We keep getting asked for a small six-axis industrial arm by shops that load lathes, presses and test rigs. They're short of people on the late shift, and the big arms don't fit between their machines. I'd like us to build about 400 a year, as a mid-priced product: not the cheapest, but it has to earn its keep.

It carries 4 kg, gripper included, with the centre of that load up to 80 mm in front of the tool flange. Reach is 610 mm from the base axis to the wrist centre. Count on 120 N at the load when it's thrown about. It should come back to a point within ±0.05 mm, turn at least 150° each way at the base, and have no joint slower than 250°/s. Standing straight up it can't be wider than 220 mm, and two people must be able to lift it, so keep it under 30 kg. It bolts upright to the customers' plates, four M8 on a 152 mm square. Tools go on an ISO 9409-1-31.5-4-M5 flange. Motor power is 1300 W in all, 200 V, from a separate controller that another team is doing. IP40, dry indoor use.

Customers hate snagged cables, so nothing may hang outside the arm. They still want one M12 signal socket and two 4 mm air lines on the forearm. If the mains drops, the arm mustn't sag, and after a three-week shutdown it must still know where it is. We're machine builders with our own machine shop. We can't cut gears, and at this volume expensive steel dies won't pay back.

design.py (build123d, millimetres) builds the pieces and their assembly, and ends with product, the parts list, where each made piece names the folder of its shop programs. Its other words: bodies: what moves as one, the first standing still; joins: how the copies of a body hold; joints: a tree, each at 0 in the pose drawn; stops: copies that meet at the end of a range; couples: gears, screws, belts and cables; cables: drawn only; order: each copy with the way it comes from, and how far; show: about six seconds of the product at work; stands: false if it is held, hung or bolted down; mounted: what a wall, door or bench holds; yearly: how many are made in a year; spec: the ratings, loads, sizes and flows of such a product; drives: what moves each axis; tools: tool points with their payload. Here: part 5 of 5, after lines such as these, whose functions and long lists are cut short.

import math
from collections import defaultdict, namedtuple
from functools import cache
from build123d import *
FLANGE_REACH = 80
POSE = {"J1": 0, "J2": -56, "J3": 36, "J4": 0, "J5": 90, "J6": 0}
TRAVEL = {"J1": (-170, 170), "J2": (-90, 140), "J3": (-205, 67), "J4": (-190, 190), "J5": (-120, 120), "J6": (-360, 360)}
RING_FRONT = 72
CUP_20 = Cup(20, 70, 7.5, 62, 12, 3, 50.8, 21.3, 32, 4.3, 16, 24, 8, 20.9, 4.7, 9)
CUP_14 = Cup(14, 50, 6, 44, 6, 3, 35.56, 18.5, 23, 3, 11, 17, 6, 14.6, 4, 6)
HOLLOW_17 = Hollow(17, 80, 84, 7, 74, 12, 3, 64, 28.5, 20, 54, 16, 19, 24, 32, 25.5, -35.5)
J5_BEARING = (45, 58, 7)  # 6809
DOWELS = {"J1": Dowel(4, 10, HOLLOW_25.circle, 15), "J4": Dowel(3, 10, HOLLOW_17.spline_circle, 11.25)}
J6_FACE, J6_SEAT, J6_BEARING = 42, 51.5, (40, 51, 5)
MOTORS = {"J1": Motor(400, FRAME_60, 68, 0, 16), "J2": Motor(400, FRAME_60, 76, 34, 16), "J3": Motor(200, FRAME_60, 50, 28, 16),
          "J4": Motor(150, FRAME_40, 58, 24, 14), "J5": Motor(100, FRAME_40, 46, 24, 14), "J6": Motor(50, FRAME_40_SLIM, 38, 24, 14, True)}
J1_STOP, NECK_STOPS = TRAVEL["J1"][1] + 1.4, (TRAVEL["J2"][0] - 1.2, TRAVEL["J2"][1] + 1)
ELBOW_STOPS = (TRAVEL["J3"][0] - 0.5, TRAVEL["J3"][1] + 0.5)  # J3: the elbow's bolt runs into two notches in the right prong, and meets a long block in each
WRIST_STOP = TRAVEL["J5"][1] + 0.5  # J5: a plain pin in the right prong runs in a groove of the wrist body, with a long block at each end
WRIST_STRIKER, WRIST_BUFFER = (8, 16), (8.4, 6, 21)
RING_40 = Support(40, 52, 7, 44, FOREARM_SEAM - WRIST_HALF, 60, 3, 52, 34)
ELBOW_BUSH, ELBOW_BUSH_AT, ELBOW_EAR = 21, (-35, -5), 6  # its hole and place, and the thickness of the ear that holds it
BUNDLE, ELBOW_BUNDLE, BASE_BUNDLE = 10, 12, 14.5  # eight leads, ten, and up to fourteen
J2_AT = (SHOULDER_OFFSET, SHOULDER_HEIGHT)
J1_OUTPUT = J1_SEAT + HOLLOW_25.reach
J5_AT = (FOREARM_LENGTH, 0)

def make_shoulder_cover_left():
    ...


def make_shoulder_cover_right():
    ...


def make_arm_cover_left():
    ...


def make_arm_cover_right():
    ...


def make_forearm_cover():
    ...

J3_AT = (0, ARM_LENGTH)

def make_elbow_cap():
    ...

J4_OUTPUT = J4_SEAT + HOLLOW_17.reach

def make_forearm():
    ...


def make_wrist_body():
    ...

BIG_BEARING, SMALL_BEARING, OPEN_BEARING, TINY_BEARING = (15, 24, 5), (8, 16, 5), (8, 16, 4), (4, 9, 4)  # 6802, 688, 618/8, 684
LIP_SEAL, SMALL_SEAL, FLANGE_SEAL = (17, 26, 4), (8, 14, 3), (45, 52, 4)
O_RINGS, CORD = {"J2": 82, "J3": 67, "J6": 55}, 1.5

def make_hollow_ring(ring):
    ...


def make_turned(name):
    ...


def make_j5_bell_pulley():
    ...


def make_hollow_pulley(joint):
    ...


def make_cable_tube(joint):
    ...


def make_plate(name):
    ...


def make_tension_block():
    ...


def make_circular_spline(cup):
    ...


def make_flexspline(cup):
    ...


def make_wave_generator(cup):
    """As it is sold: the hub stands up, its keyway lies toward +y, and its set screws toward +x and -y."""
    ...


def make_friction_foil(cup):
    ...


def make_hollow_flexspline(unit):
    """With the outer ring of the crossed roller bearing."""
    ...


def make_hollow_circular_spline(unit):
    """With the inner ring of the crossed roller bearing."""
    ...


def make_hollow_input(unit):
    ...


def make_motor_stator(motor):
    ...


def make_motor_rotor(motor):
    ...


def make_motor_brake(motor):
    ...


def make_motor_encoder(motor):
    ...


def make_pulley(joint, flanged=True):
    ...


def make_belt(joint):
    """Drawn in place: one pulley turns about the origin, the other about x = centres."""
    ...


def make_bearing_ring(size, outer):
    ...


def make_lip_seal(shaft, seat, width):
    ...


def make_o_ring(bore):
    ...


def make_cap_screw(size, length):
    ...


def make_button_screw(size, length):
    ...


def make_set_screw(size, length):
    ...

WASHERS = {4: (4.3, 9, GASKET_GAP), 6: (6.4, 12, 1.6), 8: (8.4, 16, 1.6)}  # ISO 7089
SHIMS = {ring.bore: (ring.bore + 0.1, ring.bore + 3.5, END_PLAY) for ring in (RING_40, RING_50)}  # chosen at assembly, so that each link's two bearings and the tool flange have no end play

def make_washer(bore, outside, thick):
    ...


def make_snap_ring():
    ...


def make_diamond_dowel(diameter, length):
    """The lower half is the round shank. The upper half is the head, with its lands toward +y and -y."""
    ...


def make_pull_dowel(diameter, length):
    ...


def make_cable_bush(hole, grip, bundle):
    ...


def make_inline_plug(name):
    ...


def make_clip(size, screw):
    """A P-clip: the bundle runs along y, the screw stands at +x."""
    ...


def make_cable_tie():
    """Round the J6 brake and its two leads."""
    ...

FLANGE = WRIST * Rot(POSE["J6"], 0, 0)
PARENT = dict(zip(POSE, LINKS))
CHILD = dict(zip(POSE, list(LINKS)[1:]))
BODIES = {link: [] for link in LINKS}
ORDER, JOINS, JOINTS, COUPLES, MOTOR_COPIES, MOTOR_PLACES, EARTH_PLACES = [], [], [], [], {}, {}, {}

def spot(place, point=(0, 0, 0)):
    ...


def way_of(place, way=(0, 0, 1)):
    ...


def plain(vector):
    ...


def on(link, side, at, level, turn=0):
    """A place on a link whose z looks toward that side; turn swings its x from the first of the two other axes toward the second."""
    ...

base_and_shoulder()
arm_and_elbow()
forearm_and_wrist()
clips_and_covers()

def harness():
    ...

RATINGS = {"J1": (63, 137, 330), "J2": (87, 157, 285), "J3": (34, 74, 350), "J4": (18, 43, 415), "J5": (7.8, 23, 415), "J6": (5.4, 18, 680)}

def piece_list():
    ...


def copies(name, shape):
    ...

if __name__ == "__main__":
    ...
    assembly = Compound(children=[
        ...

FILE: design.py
        *copies("J3 O-ring", make_o_ring(O_RINGS["J3"])),  # J3 O-ring
        *copies("J3 input shaft", make_turned("J3 input shaft")),  # J3 input shaft
        *copies("J3 reducer wave generator", make_wave_generator(CUP_20)),  # J3 reducer wave generator
        *copies("Plain pulley 40 teeth", make_pulley("J3", flanged=False)),  # Plain pulley 40 teeth
        *copies("J3 motor plate", make_plate("J3 motor plate")),  # J3 motor plate
        *copies("Motor 200 W braked stator", make_motor_stator(MOTORS["J3"])),  # Motor 200 W braked stator
        *copies("Motor 200 W braked rotor", make_motor_rotor(MOTORS["J3"])),  # Motor 200 W braked rotor
        *copies("Motor 200 W braked encoder", make_motor_encoder(MOTORS["J3"])),  # Motor 200 W braked encoder
        *copies("Motor 200 W braked brake", make_motor_brake(MOTORS["J3"])),  # Motor 200 W braked brake
        *copies("Pulley 40 teeth", make_pulley("J3")),  # Pulley 40 teeth
        *copies("J3 belt", make_belt("J3")),  # J3 belt
        *copies("J4 reducer flexspline", make_hollow_flexspline(HOLLOW_17)),  # J4 reducer flexspline
        *copies("J4 reducer circular spline", make_hollow_circular_spline(HOLLOW_17)),  # J4 reducer circular spline
        *copies("J4 reducer input", make_hollow_input(HOLLOW_17)),  # J4 reducer input
        *copies("J4 hollow pulley", make_hollow_pulley("J4")),  # J4 hollow pulley
        *copies("J4 motor plate", make_plate("J4 motor plate")),  # J4 motor plate
        *copies("Motor 150 W braked stator", make_motor_stator(MOTORS["J4"])),  # Motor 150 W braked stator
        *copies("Motor 150 W braked rotor", make_motor_rotor(MOTORS["J4"])),  # Motor 150 W braked rotor
        *copies("Motor 150 W braked encoder", make_motor_encoder(MOTORS["J4"])),  # Motor 150 W braked encoder
        *copies("Motor 150 W braked brake", make_motor_brake(MOTORS["J4"])),  # Motor 150 W braked brake
        *copies("Pulley 36 teeth", make_pulley("J4")),  # Pulley 36 teeth
        *copies("J4 belt", make_belt("J4")),  # J4 belt
        *copies("J4 cable tube", make_cable_tube("J4")),  # J4 cable tube
        *copies("Forearm", make_forearm()),  # Forearm
        *copies("Forearm hatch", make_plate("Forearm hatch")),  # Forearm hatch
        *copies("Tension block", make_tension_block()),  # Tension block
        *copies("Wrist body", make_wrist_body()),  # Wrist body
        *copies("Bearing 6808 outer ring", make_bearing_ring(RING_40[:3], True)),  # Bearing 6808 outer ring
        *copies("Bearing 6808 inner ring", make_bearing_ring(RING_40[:3], False)),  # Bearing 6808 inner ring
        *copies("Bearing 6809 outer ring", make_bearing_ring(J5_BEARING, True)),  # Bearing 6809 outer ring
        *copies("Bearing 6809 inner ring", make_bearing_ring(J5_BEARING, False)),  # Bearing 6809 inner ring
        *copies("J5 buffer", make_plate("J5 buffer")),  # J5 buffer
        *copies("J5 stop pin", make_pull_dowel(*WRIST_STRIKER)),  # J5 stop pin
        *copies("Shim ring 50", make_washer(*SHIMS[50])),  # Shim ring 50
        *copies("Shim ring 40", make_washer(*SHIMS[40])),  # Shim ring 40
        *copies("Hollow ring 40", make_hollow_ring(RING_40)),  # Hollow ring 40
        *copies("J5 reducer housing", make_turned("J5 reducer housing")),  # J5 reducer housing
        *copies("Friction foil 14", make_friction_foil(CUP_14)),  # Friction foil 14
        *copies("J5 reducer flexspline", make_flexspline(CUP_14)),  # J5 reducer flexspline
        *copies("J5 clamp ring", make_turned("J5 clamp ring")),  # J5 clamp ring
        *copies("J5 reducer circular spline", make_circular_spline(CUP_14)),  # J5 reducer circular spline
        *copies("J5 bearing cap", make_turned("J5 bearing cap")),  # J5 bearing cap
        *copies("Bearing 618-8 outer ring", make_bearing_ring(OPEN_BEARING, True)),  # Bearing 618-8 outer ring
        *copies("Bearing 618-8 inner ring", make_bearing_ring(OPEN_BEARING, False)),  # Bearing 618-8 inner ring
        *copies("J5 input shaft", make_turned("J5 input shaft")),  # J5 input shaft
        *copies("J5 lip seal", make_lip_seal(*SMALL_SEAL)),  # J5 lip seal
        *copies("J5 reducer wave generator", make_wave_generator(CUP_14)),  # J5 reducer wave generator
        *copies("Bearing 684 outer ring", make_bearing_ring(TINY_BEARING, True)),  # Bearing 684 outer ring
        *copies("Bearing 684 inner ring", make_bearing_ring(TINY_BEARING, False)),  # Bearing 684 inner ring
        *copies("J5 bell pulley", make_j5_bell_pulley()),  # J5 bell pulley
        *copies("J5 motor plate", make_plate("J5 motor plate")),  # J5 motor plate
        *copies("Motor 100 W braked stator", make_motor_stator(MOTORS["J5"])),  # Motor 100 W braked stator
        *copies("Motor 100 W braked rotor", make_motor_rotor(MOTORS["J5"])),  # Motor 100 W braked rotor
        *copies("Motor 100 W braked encoder", make_motor_encoder(MOTORS["J5"])),  # Motor 100 W braked encoder
        *copies("Motor 100 W braked brake", make_motor_brake(MOTORS["J5"])),  # Motor 100 W braked brake
        *copies("Pulley 30 teeth", make_pulley("J5")),  # Pulley 30 teeth
        *copies("J5 belt", make_belt("J5")),  # J5 belt
        *copies("J6 adapter", make_turned("J6 adapter")),  # J6 adapter
        *copies("J6 pilot ring", make_turned("J6 pilot ring")),  # J6 pilot ring
        *copies("J6 O-ring", make_o_ring(O_RINGS["J6"])),  # J6 O-ring
        *copies("Motor 50 W braked stator", make_motor_stator(MOTORS["J6"])),  # Motor 50 W braked stator
        *copies("Motor 50 W braked rotor", make_motor_rotor(MOTORS["J6"])),  # Motor 50 W braked rotor
        *copies("Motor 50 W braked encoder", make_motor_encoder(MOTORS["J6"])),  # Motor 50 W braked encoder
        *copies("Motor 50 W braked brake", make_motor_brake(MOTORS["J6"])),  # Motor 50 W braked brake
        *copies("J6 reducer wave generator", make_wave_generator(CUP_14)),  # J6 reducer wave generator
        *copies("Bearing 4005 outer ring", make_bearing_ring(J6_BEARING, True)),  # Bearing 4005 outer ring
        *copies("Bearing 4005 inner ring", make_bearing_ring(J6_BEARING, False)),  # Bearing 4005 inner ring
        *copies("J6 reducer housing", make_turned("J6 reducer housing")),  # J6 reducer housing
        *copies("J6 reducer flexspline", make_flexspline(CUP_14)),  # J6 reducer flexspline
        *copies("J6 clamp ring", make_turned("J6 clamp ring")),  # J6 clamp ring
        *copies("J6 reducer circular spline", make_circular_spline(CUP_14)),  # J6 reducer circular spline
        *copies("Cable tie", make_cable_tie()),  # Cable tie
        *copies("Tool flange", make_turned("Tool flange")),  # Tool flange
        *copies("J6 retainer", make_turned("J6 retainer")),  # J6 retainer
        *copies("J6 lip seal", make_lip_seal(*FLANGE_SEAL)),  # J6 lip seal
        *copies("Snap ring", make_snap_ring()),  # Snap ring
        *copies("User plate", make_plate("User plate")),  # User plate
        *copies("Cable clip 17", make_clip(17, 4)),  # Cable clip 17
        *copies("Elbow bush", make_cable_bush(ELBOW_BUSH, ELBOW_EAR, ELBOW_BUNDLE)),  # Elbow bush
        *copies("Cable clip 14", make_clip(14, 3)),  # Cable clip 14
        *copies("Cable clip 8", make_clip(8, 3)),  # Cable clip 8
        *copies("Inline plug", make_inline_plug("Inline plug")),  # Inline plug
        *copies("Inline encoder plug", make_inline_plug("Inline encoder plug")),  # Inline encoder plug
        *copies("Elbow cap", make_elbow_cap()),  # Elbow cap
        *copies("Shoulder cover left", make_shoulder_cover_left()),  # Shoulder cover left
        *copies("Arm cover left", make_arm_cover_left()),  # Arm cover left
        *copies("Forearm cover", make_forearm_cover()),  # Forearm cover
        *copies("Shoulder cover right", make_shoulder_cover_right()),  # Shoulder cover right
        *copies("Arm cover right", make_arm_cover_right()),  # Arm cover right
        *copies("Bright screw M3x8", make_cap_screw(3, 8)),  # Bright screw M3x8
        *copies("Bright screw M3x12", make_cap_screw(3, 12)),  # Bright screw M3x12
        *copies("Bright screw M3x14", make_cap_screw(3, 14)),  # Bright screw M3x14
        *copies("Bright screw M6x12", make_cap_screw(6, 12)),  # Bright screw M6x12
        *copies("Bright screw M8x25", make_cap_screw(8, 25)),  # Bright screw M8x25
        *copies("Button screw M3x6", make_button_screw(3, 6)),  # Button screw M3x6
        *copies("Button screw M3x8", make_button_screw(3, 8)),  # Button screw M3x8
        *copies("Button screw M3x12", make_button_screw(3, 12)),  # Button screw M3x12
        *copies("Button screw M4x6", make_button_screw(4, 6)),  # Button screw M4x6
        *copies("Button screw M4x8", make_button_screw(4, 8)),  # Button screw M4x8
        *copies("Button screw M4x10", make_button_screw(4, 10)),  # Button screw M4x10
        *copies("Cap screw M3x8", make_cap_screw(3, 8)),  # Cap screw M3x8
        *copies("Cap screw M3x10", make_cap_screw(3, 10)),  # Cap screw M3x10
        *copies("Cap screw M3x12", make_cap_screw(3, 12)),  # Cap screw M3x12
        *copies("Cap screw M3x14", make_cap_screw(3, 14)),  # Cap screw M3x14
        *copies("Cap screw M3x18", make_cap_screw(3, 18)),  # Cap screw M3x18
        *copies("Cap screw M4x8", make_cap_screw(4, 8)),  # Cap screw M4x8
        *copies("Cap screw M4x10", make_cap_screw(4, 10)),  # Cap screw M4x10
        *copies("Cap screw M4x12", make_cap_screw(4, 12)),  # Cap screw M4x12
        *copies("Cap screw M4x16", make_cap_screw(4, 16)),  # Cap screw M4x16
        *copies("Cap screw M4x18", make_cap_screw(4, 18)),  # Cap screw M4x18
        *copies("Cap screw M4x20", make_cap_screw(4, 20)),  # Cap screw M4x20
        *copies("Cap screw M4x35", make_cap_screw(4, 35)),  # Cap screw M4x35
        *copies("Cap screw M5x30", make_cap_screw(5, 30)),  # Cap screw M5x30
        *copies("Cap screw M6x20", make_cap_screw(6, 20)),  # Cap screw M6x20
        *copies("Cap screw M8x70", make_cap_screw(8, 70)),  # Cap screw M8x70
        *copies("Dowel 3x10", make_diamond_dowel(*DOWELS["J4"][:2])),  # Dowel 3x10
        *copies("Dowel 4x10", make_diamond_dowel(*DOWELS["J1"][:2])),  # Dowel 4x10
        *copies("Set screw M2x5", make_set_screw(2, 5)),  # Set screw M2x5
        *copies("Set screw M3x5", make_set_screw(3, 5)),  # Set screw M3x5
        *copies("Set screw M3x6", make_set_screw(3, 6)),  # Set screw M3x6
        *copies("Set screw M3x16", make_set_screw(3, 16)),  # Set screw M3x16
        *copies("Set screw M4x5", make_set_screw(4, 5)),  # Set screw M4x5
        *copies("Set screw M4x6", make_set_screw(4, 6)),  # Set screw M4x6
        *copies("Set screw M4x8", make_set_screw(4, 8)),  # Set screw M4x8
        *copies("Washer M4", make_washer(*WASHERS[4])),  # Washer M4
        *copies("Washer M6", make_washer(*WASHERS[6])),  # Washer M6
        *copies("Washer M8", make_washer(*WASHERS[8])),  # Washer M8
    ])

AXES = {"J1": on("base", "+Z", (0, 0), J1_OUTPUT), "J2": on("shoulder", "+Y", J2_AT, 0), "J3": on("upper arm", "+Y", J3_AT, 0),
        "J4": on("elbow", "+X", (0, 0), J4_OUTPUT), "J5": on("forearm", "+Y", J5_AT, 0), "J6": on("wrist", "+X", (0, 0), RING_FRONT)}
STOPS = {"J1": [(way * J1_STOP, ["Shoulder-1", "J1 buffer-1"]) for way in (-1, 1)],
         "J2": list(zip(NECK_STOPS, (["Upper arm-1", "J2 buffer-1"], ["Upper arm-1", "J2 front buffer-1"]))),
         "J3": [(end, ["Bright screw M6x12-2", f"J3 buffer-{k + 1}"]) for k, end in enumerate(ELBOW_STOPS)],
         "J5": [(way * WRIST_STOP, [f"J5 buffer-{k + 1}", "J5 stop pin-1"]) for k, way in enumerate((1, -1))]}


def pose(seconds, *angles):
    return {"move": {joint: angle - POSE[joint] for joint, angle in zip(POSE, angles)}, "seconds": seconds}


product = {
    "name": "Six-axis industrial arm, 4 kg",
    "yearly": 400,
    "pieces": piece_list(),
    "bodies": BODIES,

    "joins": JOINS,
    # The ranges are the controller's. J1, J2, J3 and J5 have buffered stops just behind them.
    # The controller also keeps the links apart where axes add up: J3 goes to 62 only while J4 is more than 15 from 0 or 180, as the forearm's side would meet the drum of J2.
    # With a plug that stands 27 mm over the user socket, J3 is set to -198, and to 54 while that plug points down.
    "joints": [{"name": joint, "type": "hinge", "on": PARENT[joint], "moves": CHILD[joint], "at": plain(spot(place)), "axis": plain(way_of(place)), "range": [end - POSE[joint] for end in TRAVEL[joint]]}
               for joint, place in AXES.items()] + JOINTS,
    "stops": [{"joint": joint, "at": end - POSE[joint], "between": pair} for joint, ends in STOPS.items() for end, pair in ends],
    "couples": sorted(COUPLES, key=lambda couple: "belt" in couple),
    "drives": [{"joint": joint, "by": MOTOR_COPIES[joint], "rated": rated, "peak": peak, "speed": speed, "brake": bool(MOTORS[joint].brake)} for joint, (rated, peak, speed) in RATINGS.items()],
    "tools": [{"on": "Tool flange-1", "at": plain(spot(FLANGE, (FLANGE_REACH, 0, 0))), "payload_kg": 4}],
    # Rails, all from the controller in its own cabinet. Its stop button and guard switch give a stop of category 1: the amplifiers brake all axes, then a contactor cuts them
    # and the brakes of J2 to J6 close. J1 carries no weight and has no brake; whenever its amplifier is off, a normally closed relay shorts its phases.
    #   200 V three-phase from one amplifier an axis, by the power socket, limited to the reducers' peak torques:
    #     J1 2.5 A (4.8 peak); J2 2.5 A (4.4); J3 1.6 A (3.3); J4 1.2 A (1.9); J5 0.85 A (1.1); J6 0.55 A (1.8).
    #     Each motor has its own orange lead with three phases, earth and the brake pair: 0.5 mm2 in thin-wall ETFE to J1, J2 and J3, 0.2 mm2 to the others, 0.08 mm2 to each brake.
    #   24 V, 1.5 A from the controller's brake outputs, by the power socket and the same leads: 0.3 A for each of the five brakes.
    #   5 V, 0.6 A from the amplifiers' encoder inputs, by the encoder socket: each encoder has its own green, screened lead.
    #   3.6 V, 0.3 mA from the battery pack, through the battery board to the encoder socket, where it joins the green leads: keeps the six encoders counting.
    #     A new pack is plugged in before the old one comes off. The seven cores from the board are drawn as one red lead
    #   24 V, 2 A for the tool, and two air lines of 6 bar: the grey lead and the blue tubes, from the connector plate to the user plate.
    #   Protective earth, 1.5 mm2: the yellow wires from the power socket to the connector plate, and on to a screw on each link up to the forearm.
    #     The plate has a second screw outside, for the cell's earth. The wrist is earthed by its motor, and each cover by its screws, all on unpainted seats.
    "cables": harness(),
    # Cap screws are class 12.9, tightened as class 8.8 in aluminium. All but those of the covers and the earth go in with thread locker,
    # and the housings, circular splines and clamp rings of the cup sets with flange sealant. The inner rings on the housings and hollow rings are set in retaining compound.
    # So are the outer rings in the links and both rings of the bearing in each cap, as aluminium lets go of a steel ring when it runs warm. Links and caps are warmed to 80 C to take them.
    "order": ORDER,
    "show": [pose(1.2, -80, 25, 10, 0, 55, 0), pose(0.6, -80, 50, 5, 0, 35, 0), pose(0.7, -60, 0, -10, 0, 70, 90), pose(1.4, 95, -10, -35, 120, -60, 360),
             pose(0.9, 95, 50, 5, 0, 35, 180), pose(1.2, *POSE.values())],
    "stands": False,
    "mounted": ["Pedestal-1", "Bright screw M8x25-1", "Bright screw M8x25-2"],
    "spec": {"grams": 26500, "volts": 200, "watts": 1300, "ip": 40,
             "loads": [{"on": "Tool flange-1", "newtons": 120, "way": [0, 0, -1]}],  # the payload at three times its weight
             "mates": [["Tool flange-1", "PCD 31.5"], ["Pedestal-1", "holes 152"]]},
}
